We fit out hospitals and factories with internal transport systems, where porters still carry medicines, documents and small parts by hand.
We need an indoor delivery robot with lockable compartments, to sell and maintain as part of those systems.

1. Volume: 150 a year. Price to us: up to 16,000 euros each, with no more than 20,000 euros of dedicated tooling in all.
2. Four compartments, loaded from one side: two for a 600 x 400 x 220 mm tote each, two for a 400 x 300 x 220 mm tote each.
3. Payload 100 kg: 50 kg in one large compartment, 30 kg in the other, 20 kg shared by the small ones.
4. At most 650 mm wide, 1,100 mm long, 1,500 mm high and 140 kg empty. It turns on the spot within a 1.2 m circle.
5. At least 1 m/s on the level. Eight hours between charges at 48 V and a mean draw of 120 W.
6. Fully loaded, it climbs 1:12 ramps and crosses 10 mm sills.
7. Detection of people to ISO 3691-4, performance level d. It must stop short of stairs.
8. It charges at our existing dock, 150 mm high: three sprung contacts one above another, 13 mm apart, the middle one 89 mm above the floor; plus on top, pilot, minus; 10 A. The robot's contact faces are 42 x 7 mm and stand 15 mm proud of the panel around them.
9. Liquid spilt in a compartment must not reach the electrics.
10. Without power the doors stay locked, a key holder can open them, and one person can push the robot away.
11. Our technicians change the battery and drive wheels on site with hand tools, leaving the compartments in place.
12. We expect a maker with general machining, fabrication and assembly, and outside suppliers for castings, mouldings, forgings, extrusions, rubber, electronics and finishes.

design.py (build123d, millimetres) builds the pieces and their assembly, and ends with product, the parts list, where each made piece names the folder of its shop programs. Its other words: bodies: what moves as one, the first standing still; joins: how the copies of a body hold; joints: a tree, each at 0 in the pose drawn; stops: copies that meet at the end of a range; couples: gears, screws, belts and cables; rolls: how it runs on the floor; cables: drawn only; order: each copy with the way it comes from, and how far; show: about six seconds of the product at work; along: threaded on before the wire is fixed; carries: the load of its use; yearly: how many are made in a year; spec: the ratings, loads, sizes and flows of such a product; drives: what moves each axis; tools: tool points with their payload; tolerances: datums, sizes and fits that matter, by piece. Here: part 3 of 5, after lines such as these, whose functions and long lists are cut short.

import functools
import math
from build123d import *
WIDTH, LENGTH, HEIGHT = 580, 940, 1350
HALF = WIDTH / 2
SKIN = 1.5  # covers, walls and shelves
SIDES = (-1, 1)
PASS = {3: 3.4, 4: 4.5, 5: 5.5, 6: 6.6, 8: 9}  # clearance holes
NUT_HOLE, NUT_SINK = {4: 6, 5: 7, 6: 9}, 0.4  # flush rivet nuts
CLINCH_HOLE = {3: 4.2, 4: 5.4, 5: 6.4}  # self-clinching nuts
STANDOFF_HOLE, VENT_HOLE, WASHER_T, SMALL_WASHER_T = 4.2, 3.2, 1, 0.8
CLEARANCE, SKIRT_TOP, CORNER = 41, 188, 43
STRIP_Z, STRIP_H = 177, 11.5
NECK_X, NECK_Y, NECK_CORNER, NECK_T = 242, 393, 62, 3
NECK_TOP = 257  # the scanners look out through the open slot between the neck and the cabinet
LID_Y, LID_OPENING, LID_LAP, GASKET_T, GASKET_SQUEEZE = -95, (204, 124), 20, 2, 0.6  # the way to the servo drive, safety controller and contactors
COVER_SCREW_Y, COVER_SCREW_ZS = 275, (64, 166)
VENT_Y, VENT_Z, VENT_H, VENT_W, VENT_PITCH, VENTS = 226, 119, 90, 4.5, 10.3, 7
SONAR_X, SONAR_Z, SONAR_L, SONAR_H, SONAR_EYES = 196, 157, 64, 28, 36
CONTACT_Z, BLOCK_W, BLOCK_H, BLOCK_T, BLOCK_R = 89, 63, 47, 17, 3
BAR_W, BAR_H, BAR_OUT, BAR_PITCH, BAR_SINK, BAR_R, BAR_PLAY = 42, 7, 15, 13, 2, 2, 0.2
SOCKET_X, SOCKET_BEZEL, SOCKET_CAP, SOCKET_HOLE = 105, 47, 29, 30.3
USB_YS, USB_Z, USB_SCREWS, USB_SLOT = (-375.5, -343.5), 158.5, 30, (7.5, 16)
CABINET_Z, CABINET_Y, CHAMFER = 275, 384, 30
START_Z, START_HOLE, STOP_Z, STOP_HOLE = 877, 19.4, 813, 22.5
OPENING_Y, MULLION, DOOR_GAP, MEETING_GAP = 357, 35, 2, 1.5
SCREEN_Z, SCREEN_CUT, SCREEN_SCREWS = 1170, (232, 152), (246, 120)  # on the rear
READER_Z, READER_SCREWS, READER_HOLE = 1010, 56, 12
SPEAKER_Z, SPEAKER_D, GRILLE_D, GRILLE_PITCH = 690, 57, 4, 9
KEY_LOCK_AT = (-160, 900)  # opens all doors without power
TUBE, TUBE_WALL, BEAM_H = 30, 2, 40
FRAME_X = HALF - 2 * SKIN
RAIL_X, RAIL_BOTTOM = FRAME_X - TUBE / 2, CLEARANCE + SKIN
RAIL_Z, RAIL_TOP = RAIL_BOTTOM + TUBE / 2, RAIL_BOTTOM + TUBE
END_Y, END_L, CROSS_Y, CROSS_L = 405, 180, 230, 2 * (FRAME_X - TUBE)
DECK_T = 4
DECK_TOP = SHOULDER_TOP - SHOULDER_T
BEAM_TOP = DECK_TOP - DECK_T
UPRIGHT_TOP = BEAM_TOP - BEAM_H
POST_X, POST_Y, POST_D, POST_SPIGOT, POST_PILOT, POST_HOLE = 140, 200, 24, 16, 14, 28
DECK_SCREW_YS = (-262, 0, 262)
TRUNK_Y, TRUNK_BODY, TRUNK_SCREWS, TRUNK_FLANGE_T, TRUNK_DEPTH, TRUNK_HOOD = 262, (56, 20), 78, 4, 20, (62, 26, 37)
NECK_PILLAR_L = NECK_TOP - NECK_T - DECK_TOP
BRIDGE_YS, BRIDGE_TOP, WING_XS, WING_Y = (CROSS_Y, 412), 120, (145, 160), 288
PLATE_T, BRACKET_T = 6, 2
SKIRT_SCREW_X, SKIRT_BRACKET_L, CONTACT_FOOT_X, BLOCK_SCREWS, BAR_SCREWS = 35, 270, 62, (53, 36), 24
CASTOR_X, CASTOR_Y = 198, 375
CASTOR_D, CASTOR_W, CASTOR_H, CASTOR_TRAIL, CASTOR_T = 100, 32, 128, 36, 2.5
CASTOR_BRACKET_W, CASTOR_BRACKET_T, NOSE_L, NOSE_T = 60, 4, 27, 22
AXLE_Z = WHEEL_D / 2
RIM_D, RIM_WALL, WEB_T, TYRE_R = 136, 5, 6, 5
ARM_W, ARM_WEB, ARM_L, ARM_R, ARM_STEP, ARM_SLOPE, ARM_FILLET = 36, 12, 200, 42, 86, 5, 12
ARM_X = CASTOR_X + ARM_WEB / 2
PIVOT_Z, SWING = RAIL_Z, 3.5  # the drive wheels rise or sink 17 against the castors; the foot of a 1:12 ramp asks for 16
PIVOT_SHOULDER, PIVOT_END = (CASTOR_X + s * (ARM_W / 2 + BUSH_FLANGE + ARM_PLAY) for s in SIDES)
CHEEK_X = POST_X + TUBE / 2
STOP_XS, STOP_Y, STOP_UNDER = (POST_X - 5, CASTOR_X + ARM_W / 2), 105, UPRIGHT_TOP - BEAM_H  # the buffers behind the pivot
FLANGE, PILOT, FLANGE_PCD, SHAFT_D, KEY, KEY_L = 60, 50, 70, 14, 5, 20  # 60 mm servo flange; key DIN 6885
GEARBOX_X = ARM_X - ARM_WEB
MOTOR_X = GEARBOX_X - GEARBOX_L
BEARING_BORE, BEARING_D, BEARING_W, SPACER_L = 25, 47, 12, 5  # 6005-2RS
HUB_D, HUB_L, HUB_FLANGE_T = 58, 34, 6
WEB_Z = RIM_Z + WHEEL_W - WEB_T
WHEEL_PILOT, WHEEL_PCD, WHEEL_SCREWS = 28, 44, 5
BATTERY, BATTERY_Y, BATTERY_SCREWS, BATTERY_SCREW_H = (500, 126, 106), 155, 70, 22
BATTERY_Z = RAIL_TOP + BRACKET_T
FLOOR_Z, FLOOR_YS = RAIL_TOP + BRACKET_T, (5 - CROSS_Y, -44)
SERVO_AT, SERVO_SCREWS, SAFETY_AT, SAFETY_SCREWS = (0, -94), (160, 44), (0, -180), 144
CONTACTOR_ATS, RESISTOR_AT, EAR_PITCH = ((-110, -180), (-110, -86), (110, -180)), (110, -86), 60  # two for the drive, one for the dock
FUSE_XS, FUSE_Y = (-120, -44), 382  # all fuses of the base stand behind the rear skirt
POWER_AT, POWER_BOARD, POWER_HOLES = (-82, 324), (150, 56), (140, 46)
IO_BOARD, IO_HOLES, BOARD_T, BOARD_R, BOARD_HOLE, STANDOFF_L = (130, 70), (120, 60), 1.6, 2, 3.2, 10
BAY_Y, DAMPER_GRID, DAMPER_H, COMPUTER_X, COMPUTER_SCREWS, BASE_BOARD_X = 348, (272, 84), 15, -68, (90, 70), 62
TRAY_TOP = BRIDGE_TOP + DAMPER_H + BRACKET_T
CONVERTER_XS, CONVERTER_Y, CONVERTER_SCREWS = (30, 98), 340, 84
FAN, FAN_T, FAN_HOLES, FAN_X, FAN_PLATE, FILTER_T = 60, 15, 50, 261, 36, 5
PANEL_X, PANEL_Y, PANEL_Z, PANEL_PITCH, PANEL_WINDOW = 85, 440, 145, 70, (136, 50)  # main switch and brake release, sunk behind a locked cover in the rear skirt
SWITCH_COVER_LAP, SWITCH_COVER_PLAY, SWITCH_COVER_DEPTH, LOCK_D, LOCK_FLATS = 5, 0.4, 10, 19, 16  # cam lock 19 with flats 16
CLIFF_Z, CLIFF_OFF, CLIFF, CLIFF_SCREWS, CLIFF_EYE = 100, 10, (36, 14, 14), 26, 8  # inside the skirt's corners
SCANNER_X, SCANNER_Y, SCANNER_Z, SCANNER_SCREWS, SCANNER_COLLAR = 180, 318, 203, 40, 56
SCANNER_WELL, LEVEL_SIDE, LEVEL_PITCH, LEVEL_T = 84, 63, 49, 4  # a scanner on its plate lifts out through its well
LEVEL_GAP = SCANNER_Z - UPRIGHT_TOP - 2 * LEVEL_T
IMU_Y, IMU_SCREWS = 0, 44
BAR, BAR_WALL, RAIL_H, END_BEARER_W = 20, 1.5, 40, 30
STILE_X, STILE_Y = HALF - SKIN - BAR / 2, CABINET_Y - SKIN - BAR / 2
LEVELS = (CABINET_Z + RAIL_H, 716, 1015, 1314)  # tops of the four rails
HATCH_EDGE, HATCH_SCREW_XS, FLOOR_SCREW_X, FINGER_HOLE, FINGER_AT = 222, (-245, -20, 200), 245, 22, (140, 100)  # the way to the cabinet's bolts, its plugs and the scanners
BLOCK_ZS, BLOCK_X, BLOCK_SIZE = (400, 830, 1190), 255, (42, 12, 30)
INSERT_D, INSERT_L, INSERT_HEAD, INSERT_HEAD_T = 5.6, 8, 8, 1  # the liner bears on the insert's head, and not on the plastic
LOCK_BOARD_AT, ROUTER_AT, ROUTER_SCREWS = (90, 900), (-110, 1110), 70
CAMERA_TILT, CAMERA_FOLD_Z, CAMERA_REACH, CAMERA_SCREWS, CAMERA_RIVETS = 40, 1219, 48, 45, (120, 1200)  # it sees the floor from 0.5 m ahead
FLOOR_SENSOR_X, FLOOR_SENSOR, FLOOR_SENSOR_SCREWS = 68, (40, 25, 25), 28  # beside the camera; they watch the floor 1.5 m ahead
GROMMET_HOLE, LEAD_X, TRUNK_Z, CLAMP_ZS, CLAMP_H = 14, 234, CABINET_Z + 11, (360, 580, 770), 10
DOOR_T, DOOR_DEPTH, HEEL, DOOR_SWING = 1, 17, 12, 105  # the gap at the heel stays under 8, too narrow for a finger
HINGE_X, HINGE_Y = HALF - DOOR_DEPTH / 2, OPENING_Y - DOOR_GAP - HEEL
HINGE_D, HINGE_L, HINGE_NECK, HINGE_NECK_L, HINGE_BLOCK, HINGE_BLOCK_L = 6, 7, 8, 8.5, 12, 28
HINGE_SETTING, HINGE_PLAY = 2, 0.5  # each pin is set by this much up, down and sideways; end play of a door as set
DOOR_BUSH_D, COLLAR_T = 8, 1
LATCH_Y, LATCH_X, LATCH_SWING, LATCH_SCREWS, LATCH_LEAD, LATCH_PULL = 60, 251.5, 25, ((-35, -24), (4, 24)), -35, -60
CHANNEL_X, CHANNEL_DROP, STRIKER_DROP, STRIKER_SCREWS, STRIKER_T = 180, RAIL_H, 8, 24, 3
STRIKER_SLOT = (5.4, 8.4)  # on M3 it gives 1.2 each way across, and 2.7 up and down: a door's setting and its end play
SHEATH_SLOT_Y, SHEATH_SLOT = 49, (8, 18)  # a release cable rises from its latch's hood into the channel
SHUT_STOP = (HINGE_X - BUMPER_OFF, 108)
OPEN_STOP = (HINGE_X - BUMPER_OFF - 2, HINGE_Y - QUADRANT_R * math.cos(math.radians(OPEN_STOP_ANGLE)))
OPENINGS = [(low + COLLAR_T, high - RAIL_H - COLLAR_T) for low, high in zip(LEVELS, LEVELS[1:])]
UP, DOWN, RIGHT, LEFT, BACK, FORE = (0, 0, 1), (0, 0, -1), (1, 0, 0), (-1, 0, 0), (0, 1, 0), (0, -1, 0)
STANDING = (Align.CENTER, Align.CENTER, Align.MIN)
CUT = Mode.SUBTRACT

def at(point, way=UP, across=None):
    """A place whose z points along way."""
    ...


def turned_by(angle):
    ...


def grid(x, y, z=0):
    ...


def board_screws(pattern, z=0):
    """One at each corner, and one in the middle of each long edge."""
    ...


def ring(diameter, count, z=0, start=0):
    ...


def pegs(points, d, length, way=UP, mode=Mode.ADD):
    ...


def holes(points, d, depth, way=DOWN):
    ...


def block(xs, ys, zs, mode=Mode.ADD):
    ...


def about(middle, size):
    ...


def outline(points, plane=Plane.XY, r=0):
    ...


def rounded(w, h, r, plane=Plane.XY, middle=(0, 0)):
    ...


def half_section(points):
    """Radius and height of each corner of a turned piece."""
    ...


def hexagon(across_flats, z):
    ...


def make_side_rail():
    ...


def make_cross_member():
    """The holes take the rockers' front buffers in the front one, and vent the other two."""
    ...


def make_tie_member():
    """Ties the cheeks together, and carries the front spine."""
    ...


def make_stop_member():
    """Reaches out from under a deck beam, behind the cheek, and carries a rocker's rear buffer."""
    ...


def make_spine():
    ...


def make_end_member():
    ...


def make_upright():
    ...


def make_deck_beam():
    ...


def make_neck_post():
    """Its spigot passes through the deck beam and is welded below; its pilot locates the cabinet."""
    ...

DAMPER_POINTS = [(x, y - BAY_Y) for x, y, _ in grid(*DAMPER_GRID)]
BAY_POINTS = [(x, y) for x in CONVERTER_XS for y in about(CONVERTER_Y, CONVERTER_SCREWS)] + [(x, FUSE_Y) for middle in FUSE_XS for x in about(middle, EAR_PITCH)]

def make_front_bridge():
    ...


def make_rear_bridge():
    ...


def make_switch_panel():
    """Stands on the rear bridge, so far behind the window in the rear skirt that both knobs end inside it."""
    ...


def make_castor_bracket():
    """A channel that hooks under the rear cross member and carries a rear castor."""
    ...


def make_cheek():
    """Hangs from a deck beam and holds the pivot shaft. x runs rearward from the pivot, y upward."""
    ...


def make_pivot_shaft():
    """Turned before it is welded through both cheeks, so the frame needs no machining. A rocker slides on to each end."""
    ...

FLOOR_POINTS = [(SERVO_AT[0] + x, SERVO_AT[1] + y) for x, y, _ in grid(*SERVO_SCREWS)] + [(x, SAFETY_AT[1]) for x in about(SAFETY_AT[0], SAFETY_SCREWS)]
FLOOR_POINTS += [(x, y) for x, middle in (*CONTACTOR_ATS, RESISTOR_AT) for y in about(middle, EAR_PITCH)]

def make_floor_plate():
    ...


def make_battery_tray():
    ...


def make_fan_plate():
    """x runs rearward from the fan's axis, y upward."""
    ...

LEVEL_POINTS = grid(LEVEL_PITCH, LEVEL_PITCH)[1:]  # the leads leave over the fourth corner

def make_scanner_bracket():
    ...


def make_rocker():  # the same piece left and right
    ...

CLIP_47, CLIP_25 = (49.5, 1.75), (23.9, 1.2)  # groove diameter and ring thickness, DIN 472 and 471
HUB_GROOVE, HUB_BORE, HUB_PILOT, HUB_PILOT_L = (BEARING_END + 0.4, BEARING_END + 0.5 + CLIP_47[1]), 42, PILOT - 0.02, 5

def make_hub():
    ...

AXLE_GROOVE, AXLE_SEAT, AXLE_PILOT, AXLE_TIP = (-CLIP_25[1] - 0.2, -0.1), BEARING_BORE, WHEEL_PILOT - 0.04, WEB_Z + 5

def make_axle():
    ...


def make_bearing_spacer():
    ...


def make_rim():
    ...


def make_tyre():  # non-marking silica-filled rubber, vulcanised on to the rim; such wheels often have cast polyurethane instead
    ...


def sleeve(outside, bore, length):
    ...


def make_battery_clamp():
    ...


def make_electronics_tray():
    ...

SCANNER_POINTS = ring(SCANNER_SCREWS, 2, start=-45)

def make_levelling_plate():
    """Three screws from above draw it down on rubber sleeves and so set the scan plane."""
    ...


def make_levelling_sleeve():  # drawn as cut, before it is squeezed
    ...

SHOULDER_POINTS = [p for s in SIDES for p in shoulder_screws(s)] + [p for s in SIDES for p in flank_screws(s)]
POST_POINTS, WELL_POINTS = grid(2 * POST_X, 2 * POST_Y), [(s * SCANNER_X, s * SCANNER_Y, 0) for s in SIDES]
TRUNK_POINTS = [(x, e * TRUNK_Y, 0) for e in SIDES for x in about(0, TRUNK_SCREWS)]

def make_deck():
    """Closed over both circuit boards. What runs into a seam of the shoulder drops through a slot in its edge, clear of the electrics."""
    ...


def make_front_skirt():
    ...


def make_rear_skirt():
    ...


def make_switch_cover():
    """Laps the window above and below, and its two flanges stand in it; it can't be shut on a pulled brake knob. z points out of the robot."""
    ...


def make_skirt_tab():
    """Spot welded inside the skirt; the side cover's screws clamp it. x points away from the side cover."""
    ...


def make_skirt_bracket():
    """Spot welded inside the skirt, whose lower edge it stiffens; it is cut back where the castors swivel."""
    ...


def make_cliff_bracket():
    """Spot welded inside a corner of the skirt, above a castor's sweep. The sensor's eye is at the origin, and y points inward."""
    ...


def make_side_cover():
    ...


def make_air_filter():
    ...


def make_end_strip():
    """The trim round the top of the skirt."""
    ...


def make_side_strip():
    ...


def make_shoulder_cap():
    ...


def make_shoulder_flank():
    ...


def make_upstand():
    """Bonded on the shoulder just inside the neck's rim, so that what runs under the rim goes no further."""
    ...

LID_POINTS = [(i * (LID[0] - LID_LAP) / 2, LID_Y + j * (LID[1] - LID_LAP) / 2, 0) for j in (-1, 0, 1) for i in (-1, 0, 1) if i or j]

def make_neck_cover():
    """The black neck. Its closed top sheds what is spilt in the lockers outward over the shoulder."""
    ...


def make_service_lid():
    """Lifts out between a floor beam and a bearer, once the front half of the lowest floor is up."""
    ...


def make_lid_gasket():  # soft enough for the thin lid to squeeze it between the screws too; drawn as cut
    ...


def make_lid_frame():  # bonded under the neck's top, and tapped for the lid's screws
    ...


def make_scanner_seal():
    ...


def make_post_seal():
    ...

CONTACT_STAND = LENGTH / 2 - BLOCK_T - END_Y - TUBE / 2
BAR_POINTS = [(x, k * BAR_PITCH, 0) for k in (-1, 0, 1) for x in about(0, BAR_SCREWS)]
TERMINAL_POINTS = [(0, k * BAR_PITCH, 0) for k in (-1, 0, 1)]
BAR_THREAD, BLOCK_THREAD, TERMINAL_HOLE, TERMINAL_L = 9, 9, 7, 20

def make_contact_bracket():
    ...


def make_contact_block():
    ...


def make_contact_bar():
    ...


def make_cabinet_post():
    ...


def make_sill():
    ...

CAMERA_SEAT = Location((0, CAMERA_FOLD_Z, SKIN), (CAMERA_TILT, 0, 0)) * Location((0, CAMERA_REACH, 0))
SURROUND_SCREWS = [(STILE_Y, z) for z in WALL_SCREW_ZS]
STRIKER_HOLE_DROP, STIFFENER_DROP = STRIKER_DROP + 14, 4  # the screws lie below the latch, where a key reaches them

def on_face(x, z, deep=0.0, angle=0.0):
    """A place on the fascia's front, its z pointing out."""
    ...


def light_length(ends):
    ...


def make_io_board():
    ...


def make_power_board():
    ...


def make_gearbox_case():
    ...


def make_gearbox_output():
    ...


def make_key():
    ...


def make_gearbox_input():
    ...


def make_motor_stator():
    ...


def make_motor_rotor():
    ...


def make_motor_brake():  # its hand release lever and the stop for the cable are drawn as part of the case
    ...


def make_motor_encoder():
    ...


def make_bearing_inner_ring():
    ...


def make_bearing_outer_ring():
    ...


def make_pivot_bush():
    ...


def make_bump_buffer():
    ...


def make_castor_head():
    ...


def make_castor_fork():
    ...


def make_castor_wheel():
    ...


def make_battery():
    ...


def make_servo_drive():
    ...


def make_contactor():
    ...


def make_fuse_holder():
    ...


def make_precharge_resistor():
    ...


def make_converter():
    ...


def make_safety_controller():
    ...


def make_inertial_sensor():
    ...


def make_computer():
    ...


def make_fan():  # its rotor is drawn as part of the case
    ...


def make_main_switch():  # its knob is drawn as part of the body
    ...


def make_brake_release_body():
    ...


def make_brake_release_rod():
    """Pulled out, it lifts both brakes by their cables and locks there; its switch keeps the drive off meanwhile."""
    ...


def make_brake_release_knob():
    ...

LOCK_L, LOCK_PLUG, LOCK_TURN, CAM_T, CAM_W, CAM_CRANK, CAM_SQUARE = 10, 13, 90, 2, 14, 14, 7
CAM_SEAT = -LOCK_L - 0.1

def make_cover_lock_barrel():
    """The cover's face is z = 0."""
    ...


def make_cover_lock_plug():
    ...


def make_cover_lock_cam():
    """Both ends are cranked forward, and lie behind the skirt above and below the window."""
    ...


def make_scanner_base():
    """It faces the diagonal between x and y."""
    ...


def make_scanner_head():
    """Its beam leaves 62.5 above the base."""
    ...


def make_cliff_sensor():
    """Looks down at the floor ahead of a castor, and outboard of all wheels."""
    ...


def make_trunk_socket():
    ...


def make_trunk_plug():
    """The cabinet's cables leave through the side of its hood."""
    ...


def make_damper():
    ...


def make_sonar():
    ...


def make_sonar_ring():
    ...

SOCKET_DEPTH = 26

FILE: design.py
def make_charging_socket():
    r, seat = SOCKET_BEZEL / 2, SOCKET_CAP / 2
    with BuildPart() as socket:
        revolve(half_section([(0, -SOCKET_DEPTH), (13, -SOCKET_DEPTH), (13, -14), (15, -14), (15, 0), (r, 0), (r, 2), (seat + 2, 7), (seat + 0.5, 7), (seat, 5.5), (seat, 2), (0, 2)]), Axis.Z)
    return socket.part


def make_charging_socket_cap():  # its ribs grip the bezel; they aren't drawn
    r = SOCKET_CAP / 2
    with BuildPart() as cap:
        revolve(half_section([(0, 2), (r, 2), (r, 5.5), (r - 1, 6.5), (0, 6.5)]), Axis.Z)
    return cap.part


def panel_nut(d, across_flats=None):
    with BuildPart() as nut:
        extrude(hexagon(across_flats or d + 5, 0), 4)
        Hole(d / 2)
    return nut.part


USB_DEPTH = 26


def make_usb_socket():
    with BuildPart() as socket:
        extrude(rounded(USB_SCREWS + 8, 11, 5.5, Plane.XY.offset(-SKIN)), -7)
        block(about(0, 20), about(0, 11), (-USB_DEPTH, -SKIN))
        block(about(0, 12.5), about(0, 5.1), (-11, 0), CUT)  # USB type A
        block(about(0, 11.1), (0, 1.8), (-11, -SKIN - 0.5))
        holes([(x, 0, -SKIN) for x in about(0, USB_SCREWS)], 3, 7)
    return socket.part


STOP_DEPTH, START_DEPTH, STOP_TRAVEL, START_TRAVEL = 44, 32, 4, 2


def make_stop_button_body():
    with BuildPart() as body:
        revolve(half_section([(0, -STOP_DEPTH), (10.5, -STOP_DEPTH), (10.5, -14), (11, -14), (11, 0), (20, 0), (20, 2), (16, 6), (13.7, 6), (13.7, 1), (4.1, 1), (4.1, -14), (0, -14)]), Axis.Z)
    return body.part


def make_stop_button_head():
    with BuildPart() as head:
        revolve(half_section([(0, -10), (4, -10), (4, 1 + STOP_TRAVEL), (13.5, 1 + STOP_TRAVEL), (13.5, 15), (12.5, 16), (0, 16)]), Axis.Z)
    return head.part


def make_start_button_body():
    with BuildPart() as body:
        revolve(half_section([(0, -START_DEPTH), (8.5, -START_DEPTH), (8.5, -14), (9.5, -14), (9.5, 0), (12, 0), (12, 2), (11, 3), (9.1, 3), (9.1, 0.5), (4.1, 0.5), (4.1, -8), (0, -8)]), Axis.Z)
    return body.part


def make_start_button_cap():
    with BuildPart() as cap:
        revolve(half_section([(0, START_TRAVEL - 8), (4, START_TRAVEL - 8), (4, 0.5 + START_TRAVEL), (9, 0.5 + START_TRAVEL), (9, 4.5), (8.5, 5), (0, 5)]), Axis.Z)
    return cap.part


KEY_LOCK_DEPTH, PULLER = 30, (44, 56, 18)


def make_key_lock():  # its plug is drawn as part of the barrel
    with BuildPart() as lock:
        revolve(half_section([(0, -KEY_LOCK_DEPTH), (8, -KEY_LOCK_DEPTH), (8, -14), (9.5, -14), (9.5, 0), (11.5, 0), (11.5, 2), (10, 3), (0, 3)]), Axis.Z)
        block(about(0, 2), about(0, 8), (-15, 3), CUT)
    return lock.part


def make_cable_puller():
    """Clips on to the key lock's tail; a turn of the key draws all six release cables."""
    with BuildPart() as puller:
        extrude(rounded(*PULLER[:2], 4, Plane.XY.offset(-14)), -PULLER[2])
        holes([(0, 0, -14)], 16, KEY_LOCK_DEPTH - 14)
    return puller.part


# ---------------------------------------------------------------- Bought parts of the cabinet

LIGHT_BAR_H = 9


def light_bar(ends):
    """An LED strip in an aluminium channel, whose rim bears on the shell and on the diffuser."""
    length = light_length(ends)
    with BuildPart() as bar:
        block(about(0, length + 10), about(0, 20), (-LIGHT_BAR_H, 0))
        block(about(0, length - 8), about(0, 7), (2 - LIGHT_BAR_H, 0), CUT)
    return bar.part


CAMERA, ROUTER, SCREEN_DEPTH, READER_DEPTH, SPEAKER_DEPTH, ANTENNA_AT = (90, 25, 25), (90, 70, 24), 26, 12, 20, (120, 1294)


def make_camera():
    with BuildPart() as camera:
        extrude(rounded(*CAMERA[:2], CAMERA[1] / 2), CAMERA[2])
        holes([(x, 0, CAMERA[2]) for x in (-30, -8, 18, 32)], 9, 1.5)
        holes([(x, 0, 0) for x in about(0, CAMERA_SCREWS)], 3, 6, UP)
    return camera.part


def make_floor_sensor():
    """Measures the distance to the floor over a fan that is wider than the robot where it lands."""
    with BuildPart() as sensor:
        extrude(rounded(*FLOOR_SENSOR[:2], 4), FLOOR_SENSOR[2])
        holes([(x, 0, FLOOR_SENSOR[2]) for x in about(0, 16)], 11, 1.5)
        holes([(x, 0, 0) for x in about(0, FLOOR_SENSOR_SCREWS)], 3, 6, UP)
    return sensor.part


def make_router():
    with BuildPart() as router:
        extrude(rounded(*ROUTER[:2], 4), ROUTER[2])
        holes([(x, 0, 0) for x in about(0, ROUTER_SCREWS)], 3, 6, UP)
    return router.part


def make_antenna():
    with BuildPart() as antenna:
        extrude(rounded(70, 18, 2), -3)
    return antenna.part


def make_screen():
    with BuildPart() as screen:
        extrude(rounded(SCREEN_SCREWS[0] + 16, SCREEN_CUT[1] + 22, 8), 8)
        extrude(rounded(SCREEN_CUT[0] - 3, SCREEN_CUT[1] - 3, 6), -SCREEN_DEPTH)
        block(about(0, 217), about(0, 136), (7.5, 8), CUT)
        holes(grid(*SCREEN_SCREWS), 3, 6, UP)
    return screen.part


def make_card_reader():
    with BuildPart() as reader:
        extrude(rounded(76, 56, 8), 10)
        pegs([(0, 0, 0)], READER_HOLE - 2, READER_DEPTH, DOWN)
        holes([(x, 0, 0) for x in about(0, READER_SCREWS)], 3, 6, UP)
    return reader.part


def make_speaker():
    r = SPEAKER_D / 2
    with BuildPart() as speaker:
        revolve(half_section([(0, -SPEAKER_DEPTH), (14, -SPEAKER_DEPTH), (14, -11), (r, -3), (r, 0), (r - 4, 0), (7, -8), (0, -6)]), Axis.Z)
    return speaker.part


def grommet(hole, bore):
    r, inner, barb = hole / 2, bore / 2, 0.35 * (hole - bore) / 2
    with BuildPart() as part:
        revolve(half_section([(inner, -1.5), (r + barb, -1.5), (r + barb, 0), (r, 0), (r, SKIN), (r + 2, SKIN), (r + 2, SKIN + 2), (inner, SKIN + 2)]), Axis.Z)
    return part.part


def make_cable_clamp():
    with BuildPart() as clamp:
        block(about(0, 54), about(0, 20), (0, CLAMP_H))
        block(about(0, 46), about(0, 20), about(CLAMP_H / 2, 5.4), CUT)
    return clamp.part


# Latch: the origin lies on its mounting face, over the striker's bar
LATCH_H, HOOK_PIVOT, HOOK_T, WIRE, LATCH_SIDE, LATCH_FRONT = 19, (-19.5, 2), 3, 3, 33, 14.5
HOOK_Z = CHANNEL_DROP - RAIL_H - COLLAR_T - DOOR_GAP - STRIKER_DROP
STRIKER_REACH = HALF - DOOR_DEPTH - LATCH_X


def make_latch_case():
    """It encloses the hook's tail and its wire; a hood covers the sheath up to the channel."""
    back, hood = LATCH_PULL - 8, SHEATH_SLOT_Y + SHEATH_SLOT[1] / 2
    with BuildPart() as case:
        extrude(rounded(LATCH_FRONT - back, 2 * LATCH_SIDE, 3, middle=((LATCH_FRONT + back) / 2, 0)), -LATCH_H)
        block(about(LATCH_PULL, SHEATH_SLOT[0] + 2), (LATCH_SIDE, hood + 1), (HOOK_Z - 4, 0))
        block(about(LATCH_PULL, SHEATH_SLOT[0]), (LATCH_SIDE, hood), (HOOK_Z - 3, 0), CUT)
        block((back + 2, -44), (-3, LATCH_SIDE - 8), about(HOOK_Z, HOOK_T + 0.4), CUT)  # room for the tail; the wall beyond it holds the sheath
        holes([(LATCH_PULL, LATCH_SIDE, HOOK_Z)], 2, 8, FORE)
        block((-4.5, 15), about(0, 7), (-LATCH_H, HOOK_Z + 7), CUT)  # the striker's way in
        block((-28, 13), (-28, 10), about(HOOK_Z, HOOK_T + 0.4), CUT)
        block((-44, -28), (-6, 17), about(HOOK_Z, HOOK_T + 0.4), CUT)
        pegs([(*HOOK_PIVOT, 0)], 4, LATCH_H, DOWN)
        pegs([(14, 13, HOOK_Z - 1)], 5, STRIKER_REACH - STRIKER_T - 14, RIGHT)  # the sprung ejector, drawn as the striker's plate presses it in
        holes(LATCH_SCREWS, PASS[4], LATCH_H)
    return case.part


def make_latch_hook():
    """Its pivot lies on the shutting side of the line of pull, so a push on the door draws it tighter. The release cable pulls its tail."""
    catch, tail = WIRE / 2 + 0.2, LATCH_PULL - 4
    with BuildPart() as hook:
        extrude(outline([(tail, 0), (-25, 0), (-25, -4), (-12, -13), (8, -13), (8, -4), (3.5, 3), (catch, 3), (catch, -5), (-9, -5), (-14, 7), (-25, 7), (-25, 4), (tail, 4)],
                        Plane.XY.offset(HOOK_Z)), HOOK_T / 2, both=True)
        holes([(*HOOK_PIVOT, 0)], 4.1, LATCH_H)
    return hook.part


def make_striker():
    """A wire loop on a plate with two upright slots; z points into the cabinet, y upward from its screws."""
    loop = STRIKER_HOLE_DROP - STRIKER_DROP
    with BuildPart() as striker:
        extrude(rounded(STRIKER_SCREWS + 12, 32, 2, middle=(0, 5.5)), STRIKER_T)
        with BuildLine(Plane.YZ) as wire:
            FilletPolyline((loop - 4.5, 1), (loop - 4.5, STRIKER_REACH), (loop + 4.5, STRIKER_REACH), (loop + 4.5, 1), radius=2)
        with BuildSketch(Plane((0, loop - 4.5, 1))):
            Circle(WIRE / 2)
        sweep(path=wire.line)
        for x in about(0, STRIKER_SCREWS):
            extrude(rounded(*STRIKER_SLOT, 2, middle=(x, 0)), STRIKER_T, mode=CUT)
    return striker.part


def make_door_bush():
    """Clips into the wall of a door rail; the lower one's collar carries the door."""
    r, bore = DOOR_BUSH_D / 2, HINGE_D / 2 + 0.05
    with BuildPart() as bush:
        revolve(half_section([(bore, -BAR_WALL - 3), (r - 0.3, -BAR_WALL - 3), (r + 0.4, -BAR_WALL), (r, -BAR_WALL), (r, 0), (6, 0), (6, COLLAR_T), (bore, COLLAR_T)]), Axis.Z)
    return bush.part


# ---------------------------------------------------------------- Standard fasteners

SOCKETS = {3: 2, 4: 2.5, 5: 3, 6: 4, 8: 5}


def screw(d, length, head, top):
    """head: the corners of its half section, from the shank outward and up."""
    with BuildPart() as part:
        revolve(half_section([(0, -length), (0.4 * d, -length), (d / 2, 0.1 * d - length), *head, (0, top)]), Axis.Z)
        extrude(hexagon(SOCKETS[d], top), -0.35 * d, mode=CUT)
    return part.part


@functools.cache
def cap_screw(d, length):  # ISO 4762
    r = {3: 5.5, 4: 7, 5: 8.5, 6: 10, 8: 13}[d] / 2
    return screw(d, length, [(d / 2, 0), (r, 0), (r, 0.9 * d), (r - 0.08 * d, d)], d)


@functools.cache
def button_screw(d, length):  # ISO 7380
    r, top = {3: 5.7, 4: 7.6, 5: 9.5, 6: 10.5}[d] / 2, 0.55 * d
    return screw(d, length, [(d / 2, 0), (r, 0), (r, 0.15 * top), (0.8 * r, 0.6 * top), (0.45 * r, top)], top)


@functools.cache
def countersunk_screw(d, length):  # ISO 10642
    return screw(d, length, [(d / 2, -0.62 * d), (1.12 * d, 0)], 0)


def large_washer(d):  # ISO 7093
    return sleeve(9, 3.2, SMALL_WASHER_T) if d == 3 else sleeve(3 * d, d + 0.3, WASHER_T)


def make_lock_nut():  # ISO 7040 M12
    with BuildPart() as nut:
        extrude(hexagon(18, 0), 14.4)
        revolve(half_section([(6, 0), (9, 0), (10.5, 1.1), (10.5, 9.7), (9, 10.8), (8.4, 10.8), (8.4, 13.2), (7.2, 14.4), (6, 14.4)]), Axis.Z, mode=Mode.INTERSECT)
    return nut.part


def shaft_circlip(groove, thickness, lug, back, hole, wide, gap):  # DIN 471
    inner, across = groove / 2, (gap + wide) / 2
    with BuildPart() as clip:
        with BuildSketch() as flat:
            with Locations((0, 0.2 * back)):
                Circle(inner + 0.8 * back)
            with Locations((-across, -0.6 * inner), (across, -0.6 * inner)):
                Rectangle(wide, inner + lug, align=(Align.CENTER, Align.MAX))
            Circle(inner + lug, mode=Mode.INTERSECT)
            Circle(inner, mode=CUT)
            Rectangle(gap, inner + 2 * lug, align=(Align.CENTER, Align.MAX), mode=CUT)
            fillet(flat.vertices(), 0.15 * back)
            with Locations(*[(s * across, -math.sqrt((inner + lug - hole) ** 2 - across ** 2)) for s in SIDES]):
                Circle(hole / 2, mode=CUT)
        extrude(amount=thickness)
    return clip.part


def bore_circlip(groove, thickness, lug, back, hole, gap):  # DIN 472
    outer = groove / 2
    reach, across = outer - lug + hole, gap / 2 + hole
    turn = math.asin(across / reach)
    with BuildPart() as clip:
        with BuildSketch() as flat:
            Circle(outer + back)
            with Locations((0, -0.2 * back)):
                Circle(outer - 0.8 * back, mode=CUT)
            with Locations(turned_by(math.degrees(turn))), Locations((-gap / 4, -outer)):
                Rectangle(2 * hole + gap / 2, 2 * lug)
            mirror(about=Plane.YZ)
            Circle(outer, mode=Mode.INTERSECT)
            Rectangle(gap, 2 * outer, align=(Align.CENTER, Align.MAX), mode=CUT)
            fillet(flat.vertices(), 0.2 * back)
            with Locations(*[(s * across, -reach * math.cos(turn)) for s in SIDES]):
                Circle(hole / 2, mode=CUT)
        extrude(amount=thickness)
    return clip.part

@functools.cache
def blind_rivet(grip):
    with BuildPart() as rivet:
        revolve(half_section([(1.2, 1.7), (2.7, 1.4), (4.2, 0.6), (4.2, 0), (2, 0), (2, -grip), (2.9, -grip - 1.2), (2.2, -grip - 4), (0, -grip - 4), (0, 0.5), (1.2, 0.5)]), Axis.Z)
    return rivet.part


NUT_L, NUT_NECK = {4: 8.5, 5: 9.5, 6: 11}, 4  # as set


@functools.cache
def rivet_nut(d):
    r, end, neck = NUT_HOLE[d] / 2, -NUT_L[d], d / 2 + 0.25
    with BuildPart() as nut:
        revolve(half_section([(neck, 0), (r + NUT_SINK, 0), (r, -NUT_SINK), (r, -TUBE_WALL), (r + 1, -TUBE_WALL), (r + 1, -TUBE_WALL - 1.2), (r - 0.05, -NUT_NECK),
                              (r - 0.05, end), (d / 2, end), (d / 2, -NUT_NECK), (neck, -NUT_NECK)]), Axis.Z)
    return nut.part


def make_insert():
    with BuildPart() as insert:
        pegs([(0, 0, 0)], INSERT_D + 0.1, INSERT_L, DOWN)  # the knurls, which melt further into the wall, aren't drawn
        pegs([(0, 0, 0)], INSERT_HEAD, INSERT_HEAD_T)
        Hole(2)
    return insert.part


@functools.cache
def clinch_nut(d):
    outside, height = {3: (6.3, 1.5), 4: (7.9, 2), 5: (8.7, 2)}[d]
    with BuildPart() as nut:
        Cylinder(outside / 2, height, align=STANDING)
        pegs([(0, 0, 0)], CLINCH_HOLE[d], 0.9, DOWN)
        Hole(d / 2)
    return nut.part


def pillar(d, length):
    """A hexagon standoff, male below and female above."""
    with BuildPart() as part:
        extrude(hexagon({3: 5.5, 4: 7}[d], 0), length)
        pegs([(0, 0, 0)], d, 2 * d, DOWN)
        holes([(0, 0, length)], d, 3 * d)
    return part.part


# ---------------------------------------------------------------- Places. Pairs run left then right, front then rear; doors from the bottom tier up

HALF_TURN = turned_by(180)
ENDS = (Location(), HALF_TURN)  # what is drawn at the front, and its copy at the rear
FLANKS = (HALF_TURN, Location())  # the copy on the left, and what is drawn on the right
CASTORS = [(s * CASTOR_X, e * CASTOR_Y) for e in SIDES for s in SIDES]
DOORS = [(tier, e) for tier in range(3) for e in SIDES]
TIER_NAMES = ("Bottom", "Middle", "Top")


def on_axle(side, x=ARM_X):
    return at((side * x, 0, AXLE_Z), (side, 0, 0), BACK)


def on_motor(side):
    """Turned so that its sockets look up."""
    return at((side * MOTOR_X, 0, AXLE_Z), (side, 0, 0), DOWN)


def on_skirt(x, z):
    return at((x, -LENGTH / 2, z), FORE, RIGHT)


def on_liner(x, z, out=SKIN):
    return at((x, SKIN - CABINET_Y - out, z), FORE, RIGHT)


def on_pivot(side, x):
    return at((side * x, -ARM_L, PIVOT_Z), (side, 0, 0), BACK)


def on_fan(side, x):
    return at((side * x, -VENT_Y, VENT_Z), (side, 0, 0), BACK)


def door_middle(tier):
    return sum(OPENINGS[tier]) / 2


def hinge_point(end, z):
    return HINGE_X, end * HINGE_Y, z


def on_hinge(end, z):
    return Location(hinge_point(end, z), (180 if end > 0 else 0, 0, 0))


def striker_place(tier, end, x=HALF - DOOR_DEPTH):
    return at((x, end * LATCH_Y, OPENINGS[tier][1] - DOOR_GAP - STRIKER_HOLE_DROP), LEFT, FORE)


def latch_place(tier, end):
    return Location((LATCH_X, end * LATCH_Y, LEVELS[tier + 1] - CHANNEL_DROP))


def spots(place, points, way=UP):
    """Places for fasteners at points of a piece; way is where their heads look."""
    return [place * at(tuple(p), way) for p in points]


def around(places, points, way=UP):
    return [spot for place in places for spot in spots(place, points, way)]


def under(places, depth):
    return [place * Location((0, 0, -depth)) for place in places]


def lifted(points, z):
    return [(p[0], p[1], z) for p in points]


CASTOR_PLACES = [Location((x, y, CASTOR_H), 90) for x, y in CASTORS]
BUFFER_PLACES = [at((s * CASTOR_X, -y, z), DOWN) for y, z in ((STOP_Y, STOP_UNDER), (COVER_SCREW_Y, UPRIGHT_TOP - TUBE)) for s in SIDES]
SCANNER_PLACES = [half * Location((SCANNER_X, SCANNER_Y, SCANNER_Z)) for half in FLANKS]
TRAY_PLACE = Location((0, -BAY_Y, TRAY_TOP))
BOARD_PLACES = (TRAY_PLACE * Location((BASE_BOARD_X, 0, STANDOFF_L - BRACKET_T)), on_liner(*LOCK_BOARD_AT, STANDOFF_L))
POWER_PLACE = Location((*POWER_AT, BRIDGE_TOP - BRACKET_T + STANDOFF_L))
SERVO_PLACE, SAFETY_PLACE, RESISTOR_PLACE, *CONTACTOR_PLACES = (Location((*p, FLOOR_Z)) for p in (SERVO_AT, SAFETY_AT, RESISTOR_AT, *CONTACTOR_ATS))
CONVERTER_PLACES = [Location((x, CONVERTER_Y, BRIDGE_TOP)) for x in CONVERTER_XS]
FUSE_PLACES = [Location((x, FUSE_Y, BRIDGE_TOP), 90) for x in FUSE_XS]
BATTERY_PLACE, COMPUTER_PLACE = Location((0, BATTERY_Y, BATTERY_Z), 180), TRAY_PLACE * Location((COMPUTER_X, 0, 0))
CONTACT_PLACE = at((0, -END_Y - TUBE / 2, CONTACT_Z), FORE, RIGHT)
BLOCK_PLACE = CONTACT_PLACE * Location((0, 0, CONTACT_STAND))
SONAR_PLACES = [end * on_skirt(s * SONAR_X, SONAR_Z) for end in ENDS for s in SIDES]
USB_PLACES = [at((HALF, y, USB_Z), RIGHT, UP) for y in USB_YS]
SWITCH_PLACE, RELEASE_PLACE = (at((x, PANEL_Y, PANEL_Z), BACK, RIGHT) for x in about(PANEL_X, PANEL_PITCH))
SWITCH_COVER_PLACE = at((PANEL_X, LENGTH / 2 + SKIN, PANEL_Z), BACK, RIGHT)
CLIFF_PLACES = [end * Location((s * (HALF - CORNER / 2), (CORNER - LENGTH) / 2, CLIFF_Z), 45 * s) * Location((0, SKIN + CLIFF_OFF, 0)) for end in ENDS for s in SIDES]
TRUNK_PLACES = [Location((0, e * TRUNK_Y, NECK_TOP)) for e in SIDES]
CLAMP_PLACES = [Location((0, BATTERY_Y, BATTERY_Z)) * half * Location((BATTERY[0] / 2, 0, 0)) for half in FLANKS]
STOP_PLACES = [end * on_face(0, STOP_Z) for end in ENDS]
CAMERA_PLACE = on_liner(0, 0) * CAMERA_SEAT
FLOOR_SENSOR_PLACES = [CAMERA_PLACE * Location((s * FLOOR_SENSOR_X, 0, 0)) for s in SIDES]
LID_PLACE = Location((0, 0, NECK_TOP + GASKET_T - GASKET_SQUEEZE))
KEY_LOCK_PLACE = HALF_TURN * on_face(*KEY_LOCK_AT)
DOOR_BUSH_PLACES = [at(hinge_point(e, z), way) for tier, e in DOORS for z, way in ((LEVELS[tier], UP), (LEVELS[tier + 1] - RAIL_H, DOWN))]
HINGE_PLACES = [at(hinge_point(e, z), way, RIGHT) for tier, e in DOORS for z, way in ((OPENINGS[tier][0], UP), (OPENINGS[tier][1] - HINGE_PLAY, DOWN))]
BLOCK_PLACES = [end * at((s * BLOCK_X, -CABINET_Y - INSERT_HEAD_T, z), FORE, (s, 0, 0)) for end in ENDS for s in SIDES for z in BLOCK_ZS]
BUMPER_POINTS = [(x, e * y, LEVELS[tier + 1] - CHANNEL_DROP) for x, y in (SHUT_STOP, OPEN_STOP) for tier, e in DOORS]
TERMINAL_PLACES = spots(BLOCK_PLACE, lifted(TERMINAL_POINTS, BLOCK_T - BAR_SINK), DOWN)
COVER_POINTS = [(HALF, s * COVER_SCREW_Y, z) for s in SIDES for z in COVER_SCREW_ZS]
WHEEL_FACE = WEB_Z + WEB_T
HERE = [Location()]

# Where the screws that go into rivet nuts, or their washers, bear
COVER_SCREWS = around(FLANKS, COVER_POINTS, RIGHT)
SKIRT_SCREWS = around(ENDS, [(s * SKIRT_SCREW_X, -END_Y, CLEARANCE) for s in SIDES], DOWN)
CLAMP_SCREWS = around(CLAMP_PLACES, [(RAIL_X - BATTERY[0] / 2, y, BRACKET_T) for y in about(0, BATTERY_SCREWS)])
DECK_SCREWS = around(HERE, [(s * POST_X, y, DECK_TOP) for s in SIDES for y in DECK_SCREW_YS])
BRACKET_SCREWS = spots(CONTACT_PLACE, [(s * CONTACT_FOOT_X, RAIL_Z - CONTACT_Z, BRACKET_T) for s in SIDES])
SHELF_SCREWS = around(HERE, [(x, s * POST_Y, LEVELS[0] + SKIN) for x in (*HATCH_SCREW_XS, FLOOR_SCREW_X) for s in SIDES])
WALL_SCREWS = around(HERE, [(HALF, *p) for p in SURROUND_SCREWS], RIGHT)

# Where the washers of other screws bear
FASCIA_SCREWS = around(BLOCK_PLACES, [(0, 0, -INSERT_HEAD_T - SKIN)], DOWN)
STRIKER_SEATS = around([striker_place(*d) for d in DOORS], [(x, 0, STRIKER_T) for x in about(0, STRIKER_SCREWS)])

if __name__ == "__main__":
    def copies(piece, places):
        return [place * piece for place in places]

    def axles(x=ARM_X):
        return [on_axle(s, x) for s in SIDES]

    def pivots(x):
        return [on_pivot(s, x) for s in SIDES]

    assembly = Compound(children=[
        *copies(make_side_rail(), [Location((s * RAIL_X, 0, RAIL_Z)) for s in SIDES]),  # Side rail
        *copies(make_end_member(), [end * Location((0, -END_Y, RAIL_Z)) for end in ENDS]),  # End member
        *copies(make_spine(), [end * Location((0, -(END_Y + CROSS_Y) / 2, RAIL_Z)) for end in ENDS]),  # Spine
        Location((0, -CROSS_Y, RAIL_Z)) * make_tie_member(),  # Tie member-1
        *copies(make_stop_member(), [Location((0, -STOP_Y, STOP_UNDER + BEAM_H / 2)) * half for half in FLANKS]),  # Stop member
        *copies(make_cross_member(), [*(Location((0, e * COVER_SCREW_Y, UPRIGHT_TOP - TUBE / 2)) for e in SIDES), Location((0, CROSS_Y, RAIL_Z))]),  # Cross member
        *copies(make_upright(), [Location((s * RAIL_X, e * COVER_SCREW_Y, RAIL_BOTTOM), 90 - 90 * s) for e in SIDES for s in SIDES]),  # Upright
        *copies(make_deck_beam(), [Location((s * POST_X, 0, BEAM_TOP - BEAM_H / 2)) for s in SIDES]),  # Deck beam
        *copies(make_neck_post(), [Location(p) for p in lifted(POST_POINTS, BEAM_TOP)]),  # Neck post
        HALF_TURN * Location((0, 0, BRIDGE_TOP)) * make_front_bridge(),  # Front bridge-1
        Location((0, 0, BRIDGE_TOP)) * make_rear_bridge(),  # Rear bridge-1
        Location((PANEL_X, 0, 0)) * make_switch_panel(),  # Switch panel-1
        *copies(make_castor_bracket(), [Location((s * CASTOR_X, 0, 0)) for s in SIDES]),  # Castor bracket
        *copies(make_cheek(), [on_pivot(1, s * (CHEEK_X + PLATE_T / 2) - PLATE_T / 2) for s in SIDES]),  # Cheek
        on_pivot(1, 0) * make_pivot_shaft(),  # Pivot shaft-1
        Location((0, 0, FLOOR_Z)) * make_floor_plate(),  # Floor plate-1
        Location((0, BATTERY_Y, RAIL_TOP)) * make_battery_tray(),  # Battery tray-1
        *copies(make_fan_plate(), [on_fan(1, s * (FAN_X - BRACKET_T / 2) - BRACKET_T / 2) for s in SIDES]),  # Fan plate
        *copies(make_scanner_bracket(), [half * Location((SCANNER_X, SCANNER_Y, UPRIGHT_TOP)) for half in FLANKS]),  # Scanner bracket
        *copies(rivet_nut(4), under(COVER_SCREWS, 2 * SKIN) + under(SKIRT_SCREWS, SKIN)),  # Cover rivet nut
        *copies(rivet_nut(5), under(CLAMP_SCREWS, 2 * BRACKET_T) + under(DECK_SCREWS, DECK_T) + under(BRACKET_SCREWS, BRACKET_T)),  # Frame rivet nut
        *copies(rivet_nut(6), BUFFER_PLACES),  # Buffer rivet nut
        *copies(clinch_nut(4), around(HERE, lifted(FLOOR_POINTS, RAIL_TOP) + lifted(DAMPER_POINTS + BAY_POINTS, BRIDGE_TOP - BRACKET_T), DOWN)),  # Unit nut
        *copies(clinch_nut(4), around([on_fan(s, FAN_X) for s in SIDES], grid(FAN_HOLES, FAN_HOLES, -BRACKET_T), DOWN)),  # Fan nut

        *copies(make_castor_head(), CASTOR_PLACES),  # Castor head
        *copies(make_castor_fork(), CASTOR_PLACES),  # Castor fork
        *copies(make_castor_wheel(), CASTOR_PLACES),  # Castor wheel
        *copies(make_lock_nut(), under(CASTOR_PLACES[2:], -CASTOR_BRACKET_T)),  # Castor nut

        *copies(make_rocker(), [at((s * CASTOR_X, 0, 0), RIGHT, BACK) for s in SIDES]),  # Rocker
        *copies(make_pivot_bush(), pivots(CASTOR_X + ARM_W / 2) + around(pivots(CASTOR_X - ARM_W / 2), [(0, 0, 0)], DOWN)),  # Pivot bush
        *copies(sleeve(28, PASS[8], 3), pivots(PIVOT_END)),  # Pivot washer
        *copies(cap_screw(8, 20), pivots(PIVOT_END + 3)),  # Pivot screw with thread lock
        *copies(make_bump_buffer(), BUFFER_PLACES),  # Bump buffer
        *copies(make_hub(), axles()),  # Hub
        *copies(cap_screw(5, 25), around(axles(), ring(FLANGE_PCD, 4, HUB_FLANGE_T, 45))),  # Hub screw with thread lock
        *copies(make_bearing_outer_ring(), axles() + axles(ARM_X + BEARING_W + SPACER_L)),  # Bearing outer ring
        *copies(make_bearing_inner_ring(), axles() + axles(ARM_X + BEARING_W + SPACER_L)),  # Bearing inner ring
        *copies(make_bearing_spacer(), axles(ARM_X + BEARING_W)),  # Bearing spacer
        *copies(bore_circlip(*CLIP_47, 6.4, 4.4, 2.5, 7.3), axles(ARM_X + HUB_GROOVE[0] + 0.05)),  # Hub circlip
        *copies(make_axle(), axles()),  # Axle
        *copies(shaft_circlip(*CLIP_25, 4.4, 3, 2, 4, 4.2), axles(ARM_X + AXLE_GROOVE[0] + 0.05)),  # Axle circlip
        *copies(make_rim(), axles()),  # Wheel rim
        *copies(make_tyre(), axles()),  # Tyre
        *copies(countersunk_screw(6, 12), around(axles(), ring(WHEEL_PCD, WHEEL_SCREWS, WHEEL_FACE))),  # Wheel screw with thread lock
        *copies(make_gearbox_case(), axles(GEARBOX_X)),  # Gearbox case
        *copies(make_gearbox_output(), axles(GEARBOX_X)),  # Gearbox output
        *copies(make_gearbox_input(), axles(GEARBOX_X)),  # Gearbox input
        *copies(make_key(), axles(GEARBOX_X)),  # Key
        *copies(make_motor_stator(), map(on_motor, SIDES)),  # Motor stator
        *copies(make_motor_rotor(), axles(MOTOR_X)),  # Motor rotor
        *copies(make_motor_brake(), map(on_motor, SIDES)),  # Motor brake
        *copies(make_motor_encoder(), map(on_motor, SIDES)),  # Motor encoder
        *copies(cap_screw(5, 16), around(axles(MOTOR_X), ring(FLANGE_PCD, 4, -7, 45), DOWN)),  # Motor screw with thread lock

        BATTERY_PLACE * make_battery(),  # Battery-1
        *copies(make_battery_clamp(), CLAMP_PLACES),  # Battery clamp
        *copies(large_washer(5), CLAMP_SCREWS + BRACKET_SCREWS),  # Clamp washer
        *copies(button_screw(5, 16), under(CLAMP_SCREWS, -WASHER_T)),  # Clamp screw
        *copies(button_screw(5, 10), around(CLAMP_PLACES, [(BRACKET_T, y, BATTERY_SCREW_H) for y in about(0, BATTERY_SCREWS / 2)], RIGHT)),  # Battery screw
        SERVO_PLACE * make_servo_drive(),  # Servo drive-1
        *copies(make_contactor(), CONTACTOR_PLACES),  # Contactor
        RESISTOR_PLACE * make_precharge_resistor(),  # Precharge resistor-1
        SAFETY_PLACE * make_safety_controller(),  # Safety controller-1
        FUSE_PLACES[0] * make_fuse_holder(),  # Main fuse-1
        FUSE_PLACES[1] * make_fuse_holder(),  # Charge fuse-1
        CONVERTER_PLACES[0] * make_converter(),  # Converter 24 V-1
        CONVERTER_PLACES[1] * make_converter(),  # Converter 12 V-1
        *copies(button_screw(4, 8), around(HERE, lifted(FLOOR_POINTS, FLOOR_Z + BRACKET_T) + lifted(BAY_POINTS, BRIDGE_TOP + BRACKET_T))),  # Unit screw with thread lock
        POWER_PLACE * make_power_board(),  # Power board-1
        *copies(make_damper(), around(HERE, lifted(DAMPER_POINTS, BRIDGE_TOP))),  # Tray damper
        TRAY_PLACE * make_electronics_tray(),  # Electronics tray-1
        *copies(button_screw(4, 6), spots(TRAY_PLACE, grid(*DAMPER_GRID))),  # Tray screw
        COMPUTER_PLACE * make_computer(),  # Computer-1
        *copies(button_screw(3, 6), spots(COMPUTER_PLACE, grid(*COMPUTER_SCREWS, -BRACKET_T), DOWN)),  # Computer screw
        *copies(sleeve(STANDOFF_HOLE, 3, STANDOFF_L), around(BOARD_PLACES, board_screws(IO_HOLES, -STANDOFF_L)) + spots(POWER_PLACE, board_screws(POWER_HOLES, -STANDOFF_L))),  # Board standoff
        *copies(make_io_board(), BOARD_PLACES),  # IO board
        *copies(button_screw(3, 6), around(BOARD_PLACES, board_screws(IO_HOLES, BOARD_T)) + spots(POWER_PLACE, board_screws(POWER_HOLES, BOARD_T))),  # Board screw
        *copies(make_fan(), [on_fan(s, FAN_X) for s in SIDES]),  # Fan
        *copies(button_screw(4, 20), around([on_fan(s, FAN_X) for s in SIDES], grid(FAN_HOLES, FAN_HOLES, FAN_T))),  # Fan screw
        SWITCH_PLACE * make_main_switch(),  # Main switch-1
        SWITCH_PLACE * panel_nut(22),  # Main switch nut-1
        RELEASE_PLACE * make_brake_release_body(),  # Brake release body-1
        RELEASE_PLACE * make_brake_release_rod(),  # Brake release rod-1
        RELEASE_PLACE * make_brake_release_knob(),  # Brake release knob-1
        RELEASE_PLACE * panel_nut(22),  # Brake release nut-1
        *copies(make_levelling_sleeve(), around(SCANNER_PLACES, lifted(LEVEL_POINTS, -LEVEL_T - LEVEL_GAP))),  # Levelling sleeve
        *copies(make_levelling_plate(), SCANNER_PLACES),  # Levelling plate
        *copies(button_screw(4, 20), around(SCANNER_PLACES, LEVEL_POINTS)),  # Levelling screw with nylon patch
        *copies(make_scanner_base(), SCANNER_PLACES),  # Laser scanner base
        *copies(make_scanner_head(), SCANNER_PLACES),  # Laser scanner
        *copies(button_screw(3, 8), around(SCANNER_PLACES, lifted(SCANNER_POINTS, -LEVEL_T), DOWN)),  # Levelling plate screw
        CONTACT_PLACE * make_contact_bracket(),  # Contact bracket-1
        *copies(button_screw(5, 16), under(BRACKET_SCREWS, -WASHER_T)),  # Bracket screw
        BLOCK_PLACE * make_contact_block(),  # Contact block-1
        *copies(button_screw(4, 10), spots(BLOCK_PLACE, grid(*BLOCK_SCREWS, -BRACKET_T), DOWN)),  # Block screw
        *copies(make_contact_bar(), [BLOCK_PLACE * Location((0, k * BAR_PITCH, BLOCK_T - BAR_SINK)) for k in (-1, 0, 1)]),  # Contact bar
        *copies(cap_screw(3, 20), spots(BLOCK_PLACE, BAR_POINTS, DOWN)),  # Bar screw
        *copies(pillar(3, TERMINAL_L), TERMINAL_PLACES),  # Terminal post
        *copies(button_screw(3, 6), under(TERMINAL_PLACES, -TERMINAL_L)),  # Terminal screw

        Location((0, 0, DECK_TOP)) * make_deck(),  # Deck-1
        *copies(button_screw(5, 16), DECK_SCREWS),  # Deck screw
        Location((0, IMU_Y, DECK_TOP)) * make_inertial_sensor(),  # Inertial sensor-1
        *copies(button_screw(3, 6), around(HERE, [(x, IMU_Y, DECK_TOP + BRACKET_T) for x in about(0, IMU_SCREWS)])),  # Inertial unit screw
        make_front_skirt(),  # Front skirt-1
        HALF_TURN * make_rear_skirt(),  # Rear skirt-1
        *copies(make_skirt_tab(), [end * at((s * (FRAME_X + SKIN / 2) - SKIN / 2, -COVER_SCREW_Y, sum(COVER_SCREW_ZS) / 2), RIGHT, FORE) for end in ENDS for s in SIDES]),  # Skirt tab
        *copies(make_skirt_bracket(), [end * Location((0, SKIN - LENGTH / 2, CLEARANCE)) for end in ENDS]),  # Skirt bracket
        *copies(button_screw(4, 12), SKIRT_SCREWS),  # Skirt screw
        *copies(make_cliff_bracket(), CLIFF_PLACES),  # Cliff bracket
        *copies(make_cliff_sensor(), CLIFF_PLACES),  # Cliff sensor
        *copies(button_screw(3, 6), around(CLIFF_PLACES, [(x, 0, -SKIN) for x in about(0, CLIFF_SCREWS)], DOWN)),  # Cliff sensor screw
        SWITCH_COVER_PLACE * make_switch_cover(),  # Switch cover-1
        SWITCH_COVER_PLACE * make_cover_lock_barrel(),  # Cover lock barrel-1
        SWITCH_COVER_PLACE * make_cover_lock_plug(),  # Cover lock plug-1
        SWITCH_COVER_PLACE * make_cover_lock_cam(),  # Cover lock cam-1
        SWITCH_COVER_PLACE * at((0, 0, CAM_SEAT - CAM_T), DOWN) * button_screw(5, 8),  # Cam screw with thread lock-1
        SWITCH_COVER_PLACE * Location((0, 0, -SKIN - 4)) * panel_nut(LOCK_D, 22),  # Cover lock nut-1
        *copies(make_end_strip(), ENDS),  # End strip
        *copies(make_sonar(), SONAR_PLACES),  # Sonar
        *copies(make_sonar_ring(), around(SONAR_PLACES, [(x, 0, -1.5) for x in about(0, SONAR_EYES)])),  # Sonar ring
        on_skirt(SOCKET_X, CONTACT_Z) * make_charging_socket(),  # Charging socket-1
        on_skirt(SOCKET_X, CONTACT_Z) * make_charging_socket_cap(),  # Charging socket cap-1
        on_skirt(SOCKET_X, CONTACT_Z) * Location((0, 0, -SKIN - 4)) * panel_nut(30),  # Charging socket nut-1
        *copies(make_usb_socket(), USB_PLACES),  # USB socket
        *copies(button_screw(3, 6), around(USB_PLACES, [(x, 0, 0) for x in about(0, USB_SCREWS)])),  # USB screw
        *copies(make_side_cover(), [half * Location((HALF, 0, 0)) for half in FLANKS]),  # Side cover
        *copies(make_side_strip(), [half * at((HALF, 0, STRIP_Z + STRIP_H / 2), RIGHT, BACK) for half in FLANKS]),  # Side strip
        *copies(make_air_filter(), [on_fan(s, HALF - SKIN - FILTER_T) * Location((4, 0, 0)) for s in SIDES]),  # Air filter
        *copies(button_screw(4, 12), COVER_SCREWS),  # Cover screw
        *copies(make_shoulder_cap(), ENDS),  # Shoulder cap
        *copies(make_shoulder_flank(), FLANKS),  # Shoulder flank
        *copies(large_washer(4), around(HERE, SHOULDER_POINTS)),  # Cover washer
        *copies(button_screw(4, 8), under(around(HERE, SHOULDER_POINTS), -WASHER_T)),  # Shoulder screw with nylon patch
        *copies(pillar(4, NECK_PILLAR_L), around(HERE, lifted(TRUNK_POINTS, DECK_TOP))),  # Neck pillar
        make_upstand(),  # Upstand-1
        make_neck_cover(),  # Neck cover-1
        Location((0, 0, NECK_TOP - NECK_T - DECK_T)) * make_lid_frame(),  # Lid frame-1
        Location((0, 0, NECK_TOP)) * make_lid_gasket(),  # Lid gasket-1
        LID_PLACE * make_service_lid(),  # Service lid-1
        *copies(button_screw(4, 10), spots(LID_PLACE, lifted(LID_POINTS, SKIN))),  # Lid screw with nylon patch
        *copies(make_scanner_seal(), around(HERE, lifted(WELL_POINTS, NECK_TOP))),  # Scanner seal
        *copies(make_post_seal(), around(HERE, lifted(POST_POINTS, NECK_TOP))),  # Post seal
        *copies(make_trunk_socket(), TRUNK_PLACES),  # Trunk socket
        *copies(make_trunk_plug(), TRUNK_PLACES),  # Trunk plug
        *copies(button_screw(4, 16), around(HERE, lifted(TRUNK_POINTS, NECK_TOP + TRUNK_FLANGE_T))),  # Trunk screw with nylon patch

        *copies(make_cabinet_post(), [Location((s * STILE_X, e * STILE_Y, CABINET_Z), 90 - 90 * s) for s in SIDES for e in SIDES]),  # Cabinet post
        Location((-STILE_X, 0, LEVELS[0])) * make_sill(),  # Sill-1
